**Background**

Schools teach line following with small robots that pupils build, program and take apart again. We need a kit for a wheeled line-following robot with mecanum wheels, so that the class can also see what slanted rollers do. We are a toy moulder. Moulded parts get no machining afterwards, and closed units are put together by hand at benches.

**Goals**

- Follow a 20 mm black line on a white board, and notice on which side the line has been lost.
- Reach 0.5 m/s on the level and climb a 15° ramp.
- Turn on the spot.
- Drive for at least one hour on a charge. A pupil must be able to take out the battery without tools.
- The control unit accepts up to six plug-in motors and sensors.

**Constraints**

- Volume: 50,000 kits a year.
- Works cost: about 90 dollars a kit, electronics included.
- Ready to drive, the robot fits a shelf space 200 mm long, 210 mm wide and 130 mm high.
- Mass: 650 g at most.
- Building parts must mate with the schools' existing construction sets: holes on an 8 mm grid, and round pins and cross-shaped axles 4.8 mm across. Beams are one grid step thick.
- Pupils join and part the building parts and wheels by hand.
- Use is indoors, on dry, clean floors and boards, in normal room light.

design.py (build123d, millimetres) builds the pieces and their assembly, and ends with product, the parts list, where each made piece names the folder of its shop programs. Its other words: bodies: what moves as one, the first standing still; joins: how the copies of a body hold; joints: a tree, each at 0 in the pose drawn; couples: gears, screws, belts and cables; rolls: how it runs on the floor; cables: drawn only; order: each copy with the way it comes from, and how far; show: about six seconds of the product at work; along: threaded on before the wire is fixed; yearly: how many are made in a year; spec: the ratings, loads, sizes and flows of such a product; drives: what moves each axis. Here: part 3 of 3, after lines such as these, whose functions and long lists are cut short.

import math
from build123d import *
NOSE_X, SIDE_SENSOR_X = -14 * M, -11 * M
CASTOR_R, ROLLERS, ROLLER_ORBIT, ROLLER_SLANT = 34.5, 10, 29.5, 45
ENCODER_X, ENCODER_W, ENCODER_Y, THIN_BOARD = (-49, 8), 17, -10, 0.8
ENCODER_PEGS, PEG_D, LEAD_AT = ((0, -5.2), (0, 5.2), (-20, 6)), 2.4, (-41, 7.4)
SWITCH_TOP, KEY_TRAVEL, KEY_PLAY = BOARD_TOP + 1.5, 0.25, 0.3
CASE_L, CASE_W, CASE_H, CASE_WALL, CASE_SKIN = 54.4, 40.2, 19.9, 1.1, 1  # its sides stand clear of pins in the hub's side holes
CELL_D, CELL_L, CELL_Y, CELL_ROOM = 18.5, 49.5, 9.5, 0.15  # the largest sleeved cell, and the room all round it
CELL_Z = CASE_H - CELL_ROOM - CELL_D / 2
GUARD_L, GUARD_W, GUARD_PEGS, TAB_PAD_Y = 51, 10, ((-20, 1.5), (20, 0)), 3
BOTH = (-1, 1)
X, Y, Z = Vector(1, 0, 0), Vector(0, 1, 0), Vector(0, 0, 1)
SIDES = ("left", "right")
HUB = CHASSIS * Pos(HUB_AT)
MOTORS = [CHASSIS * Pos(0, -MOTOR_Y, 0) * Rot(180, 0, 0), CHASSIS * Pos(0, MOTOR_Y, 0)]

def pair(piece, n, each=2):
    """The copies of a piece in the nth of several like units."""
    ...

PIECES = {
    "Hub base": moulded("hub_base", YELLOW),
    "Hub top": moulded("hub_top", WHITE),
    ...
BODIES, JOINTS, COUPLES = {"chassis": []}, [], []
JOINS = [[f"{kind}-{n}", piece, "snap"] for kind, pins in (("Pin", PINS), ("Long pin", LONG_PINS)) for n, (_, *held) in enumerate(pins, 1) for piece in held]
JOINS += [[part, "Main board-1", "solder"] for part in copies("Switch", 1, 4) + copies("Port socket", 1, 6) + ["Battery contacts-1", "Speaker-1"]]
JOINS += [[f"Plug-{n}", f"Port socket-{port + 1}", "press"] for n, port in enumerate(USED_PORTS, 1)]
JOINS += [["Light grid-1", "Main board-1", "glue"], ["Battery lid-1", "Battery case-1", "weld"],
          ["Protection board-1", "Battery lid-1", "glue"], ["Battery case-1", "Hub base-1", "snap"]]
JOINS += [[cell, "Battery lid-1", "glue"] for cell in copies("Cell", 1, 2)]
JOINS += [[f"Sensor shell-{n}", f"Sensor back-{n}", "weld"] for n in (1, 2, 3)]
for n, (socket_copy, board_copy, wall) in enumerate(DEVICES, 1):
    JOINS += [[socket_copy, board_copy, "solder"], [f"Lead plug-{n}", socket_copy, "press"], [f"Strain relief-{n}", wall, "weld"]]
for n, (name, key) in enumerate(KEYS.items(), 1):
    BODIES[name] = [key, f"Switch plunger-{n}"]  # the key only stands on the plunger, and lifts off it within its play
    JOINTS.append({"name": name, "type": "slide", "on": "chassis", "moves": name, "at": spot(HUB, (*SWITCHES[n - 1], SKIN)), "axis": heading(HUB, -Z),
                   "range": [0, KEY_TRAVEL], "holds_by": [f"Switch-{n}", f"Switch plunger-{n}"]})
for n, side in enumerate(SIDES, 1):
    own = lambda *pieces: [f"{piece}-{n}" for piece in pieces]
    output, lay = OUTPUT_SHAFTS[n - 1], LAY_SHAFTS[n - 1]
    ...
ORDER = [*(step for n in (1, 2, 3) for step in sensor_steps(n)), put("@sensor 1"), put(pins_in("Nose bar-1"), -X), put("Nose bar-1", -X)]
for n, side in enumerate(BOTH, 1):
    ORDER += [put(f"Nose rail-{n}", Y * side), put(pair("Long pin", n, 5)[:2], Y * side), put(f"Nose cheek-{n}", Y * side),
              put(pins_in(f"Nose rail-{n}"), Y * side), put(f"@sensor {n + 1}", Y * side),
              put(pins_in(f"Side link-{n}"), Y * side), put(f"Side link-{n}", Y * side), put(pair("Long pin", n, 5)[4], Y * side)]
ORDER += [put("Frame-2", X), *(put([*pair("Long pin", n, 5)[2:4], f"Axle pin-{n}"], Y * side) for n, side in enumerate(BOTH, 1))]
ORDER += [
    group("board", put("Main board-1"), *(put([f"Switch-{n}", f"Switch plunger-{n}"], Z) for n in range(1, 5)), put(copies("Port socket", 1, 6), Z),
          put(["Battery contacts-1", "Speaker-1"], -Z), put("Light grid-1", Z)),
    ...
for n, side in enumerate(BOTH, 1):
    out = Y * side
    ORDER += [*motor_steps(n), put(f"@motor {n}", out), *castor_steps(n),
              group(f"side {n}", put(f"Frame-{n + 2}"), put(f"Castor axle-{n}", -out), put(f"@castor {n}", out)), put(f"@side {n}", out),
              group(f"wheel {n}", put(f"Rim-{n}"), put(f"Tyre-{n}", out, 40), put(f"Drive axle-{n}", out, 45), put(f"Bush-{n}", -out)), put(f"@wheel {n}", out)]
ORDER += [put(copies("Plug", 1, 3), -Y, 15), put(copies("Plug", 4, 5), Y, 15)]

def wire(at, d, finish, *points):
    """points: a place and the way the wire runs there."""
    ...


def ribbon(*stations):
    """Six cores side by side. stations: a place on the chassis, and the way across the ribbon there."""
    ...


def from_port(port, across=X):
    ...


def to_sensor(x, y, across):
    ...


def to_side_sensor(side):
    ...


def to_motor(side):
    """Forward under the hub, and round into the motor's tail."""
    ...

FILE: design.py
# Supply: the battery gives 7.3 V through a fuse of 4 A, its protection board, which opens at 3.7 A, and the spring contacts to the main board.
# There a shunt measures the current, which the processor keeps under 3 A. The board makes 3.3 V, 0.3 A for itself, 5 V, 0.5 A for the lamps
# and from that 3.3 V, 0.15 A for the ports, and charges the battery from the USB socket, 5 V. Each port's H-bridge gives 1.5 A; each motor
# has a resettable fuse of 0.5 A. The centre button switches the converters on; while it is pressed all bridges sleep, and after 3 s
# everything is switched off, both without the processor. Switched off, the robot takes under 0.05 mA.
# Ribbons: motor line 1 and 2, ground, 3.3 V, two serial lines. Left front port: left sensor. Left middle: nose sensor. Left rear: left motor
# with its encoder, 1.4 A stalled. Right middle: right sensor. Right rear: right motor with its encoder. The motors brake by their H-bridges.
# Every ribbon is about 250 long; the spare length of the shorter runs is left out
CABLES = [
    *ribbon(*from_port(0), ((-37, -41, 47), X + Z * 0.6), ((-38, -48, 46), X * 0.3 + Z), ((-44, -53, 45), Z), ((-58, -52, 44), Z), ((-72, -47, 43), Z),
            ((-83, -37, 43), Z), ((-89, -24, 42), Z - X * 0.3), ((-88, -13, 36), Z * 0.6 - X), ((-86, -9, 25), -X), *to_side_sensor(-1)),
    *ribbon(*from_port(1), ((-21, -40, 48), X + Y * 0.6), ((-15, -42, 52), Y + X * 0.5), ((-4, -34, 58), Z + Y * 0.4), ((1, -38, 61), Z),
            ((-3, -45, 62), Z), ((-18, -44, 62), Z), ((-34, -42, 58), Z), ((-49, -42, 53), Z + Y * 0.3), ((-62, -39, 46), Z + Y * 0.6),
            ((-71, -29, 36), Z - X), ((-74, -16, 27), -X), ((-79, -5, 17), -X), ((-81, -2, 4), -X - Y), ((-89, 0, -5), -Y), ((-96, 0, -4), -Y),
            ((-104, -1, 0), -Y - X * 0.3), ((-110, -1, -2), -X - Y), *to_sensor(NOSE_X, 0, -X)),
    *ribbon(*from_port(2), ((-5, -41, 46), X + Z * 0.6), ((-1, -50, 42), X * 0.3 + Z), ((-8, -56, 40), Z), ((-17, -54, 44), Z - X * 0.3),
            ((-23, -47, 52), Z - X), ((-21, -36, 56), -X + Z * 0.3), ((-15, -26, 59), -X + Y * 0.3), ((-6, -19, 58), -X * 0.3 + Y), ((8, -19, 55), Y),
            ((21, -19, 52), Y), ((23, -19, 38), Y), *to_motor(-1)),
    *ribbon(*from_port(4), ((-27, 41, 47), X + Y * 0.5), ((-37, 45, 47), Y), ((-51, 43, 49), Y), ((-62, 35, 55), Y - Z * 0.6), ((-72, 26, 59), Y - Z),
            ((-84, 16, 59), Y - Z), ((-94, 8, 55), Y - Z * 0.4), ((-99, 3, 47), Y), ((-96, 3, 37), Y + X * 0.4), ((-89, 5, 26), X + Y * 0.5),
            *to_side_sensor(1)),
    *ribbon(*from_port(5), ((-8, 42, 50), X), ((-4, 42, 57), X + Y * 0.4), ((3, 37, 57), Y + X * 0.4), ((12, 35, 48), Y), ((21, 32, 42), Y),
            ((26, 24, 32), Y), *to_motor(1)),
]
for motor in MOTORS:  # from the encoder board to the DC motor's terminals
    for z, colour in zip(BOTH, ("red", "black")):
        CABLES.append(wire(motor, 0.8, f"{colour} plastic", ((LEAD_AT[0], ENCODER_Y + THIN_BOARD + 0.4, z * LEAD_AT[1]), -X),
                        ((-44.5, -8.6, z * 7.6), -X), ((-47, -6.1, z * 7.95), Y)))
for y in BOTH:  # the tabs of both cells
    for x in BOTH:
        end = x * (CELL_L / 2 + 0.3)
        CABLES.append(wire(HUB, 0.6, "nickel", ((end, y * CELL_Y, CELL_Z), Z - Y * y), ((end, y * TAB_PAD_Y, CASE_H - THIN_BOARD), Z)))

product = {
    "name": "Line-following robot",
    "yearly": 50000,
    "pieces": PIECES,
    "bodies": BODIES,
    "joins": JOINS,
    "joints": JOINTS,
    "couples": COUPLES,
    "drives": [{"joint": f"{side} drive", "by": [f"DC motor-{n}", f"Rotor-{n}"], "rated": 0.08, "peak": 0.25, "speed": 1050} for n, side in enumerate(SIDES, 1)],
    "rolls": {"along": [-1, 0, 0], "wheels": [[f"{side} drive", f"Tyre-{n}"] for n, side in enumerate(SIDES, 1)]
              + [[f"{side} castor", *pair("Roller barrel", n, ROLLERS)] for n, side in enumerate(SIDES, 1)]},
    "cables": CABLES,
    "order": ORDER,
    "show": [{"move": {"centre key": KEY_TRAVEL}, "seconds": 0.2}, {"move": {"centre key": 0}, "seconds": 0.2}, {"light": True, "seconds": 0.3},
             {"move": {"roll": 260}, "seconds": 2}, {"move": {"roll": -60}, "seconds": 2}, {"move": {"roll": 0}, "seconds": 1.5}],
    "spec": {"grams": 590, "volts": 7.3},
}
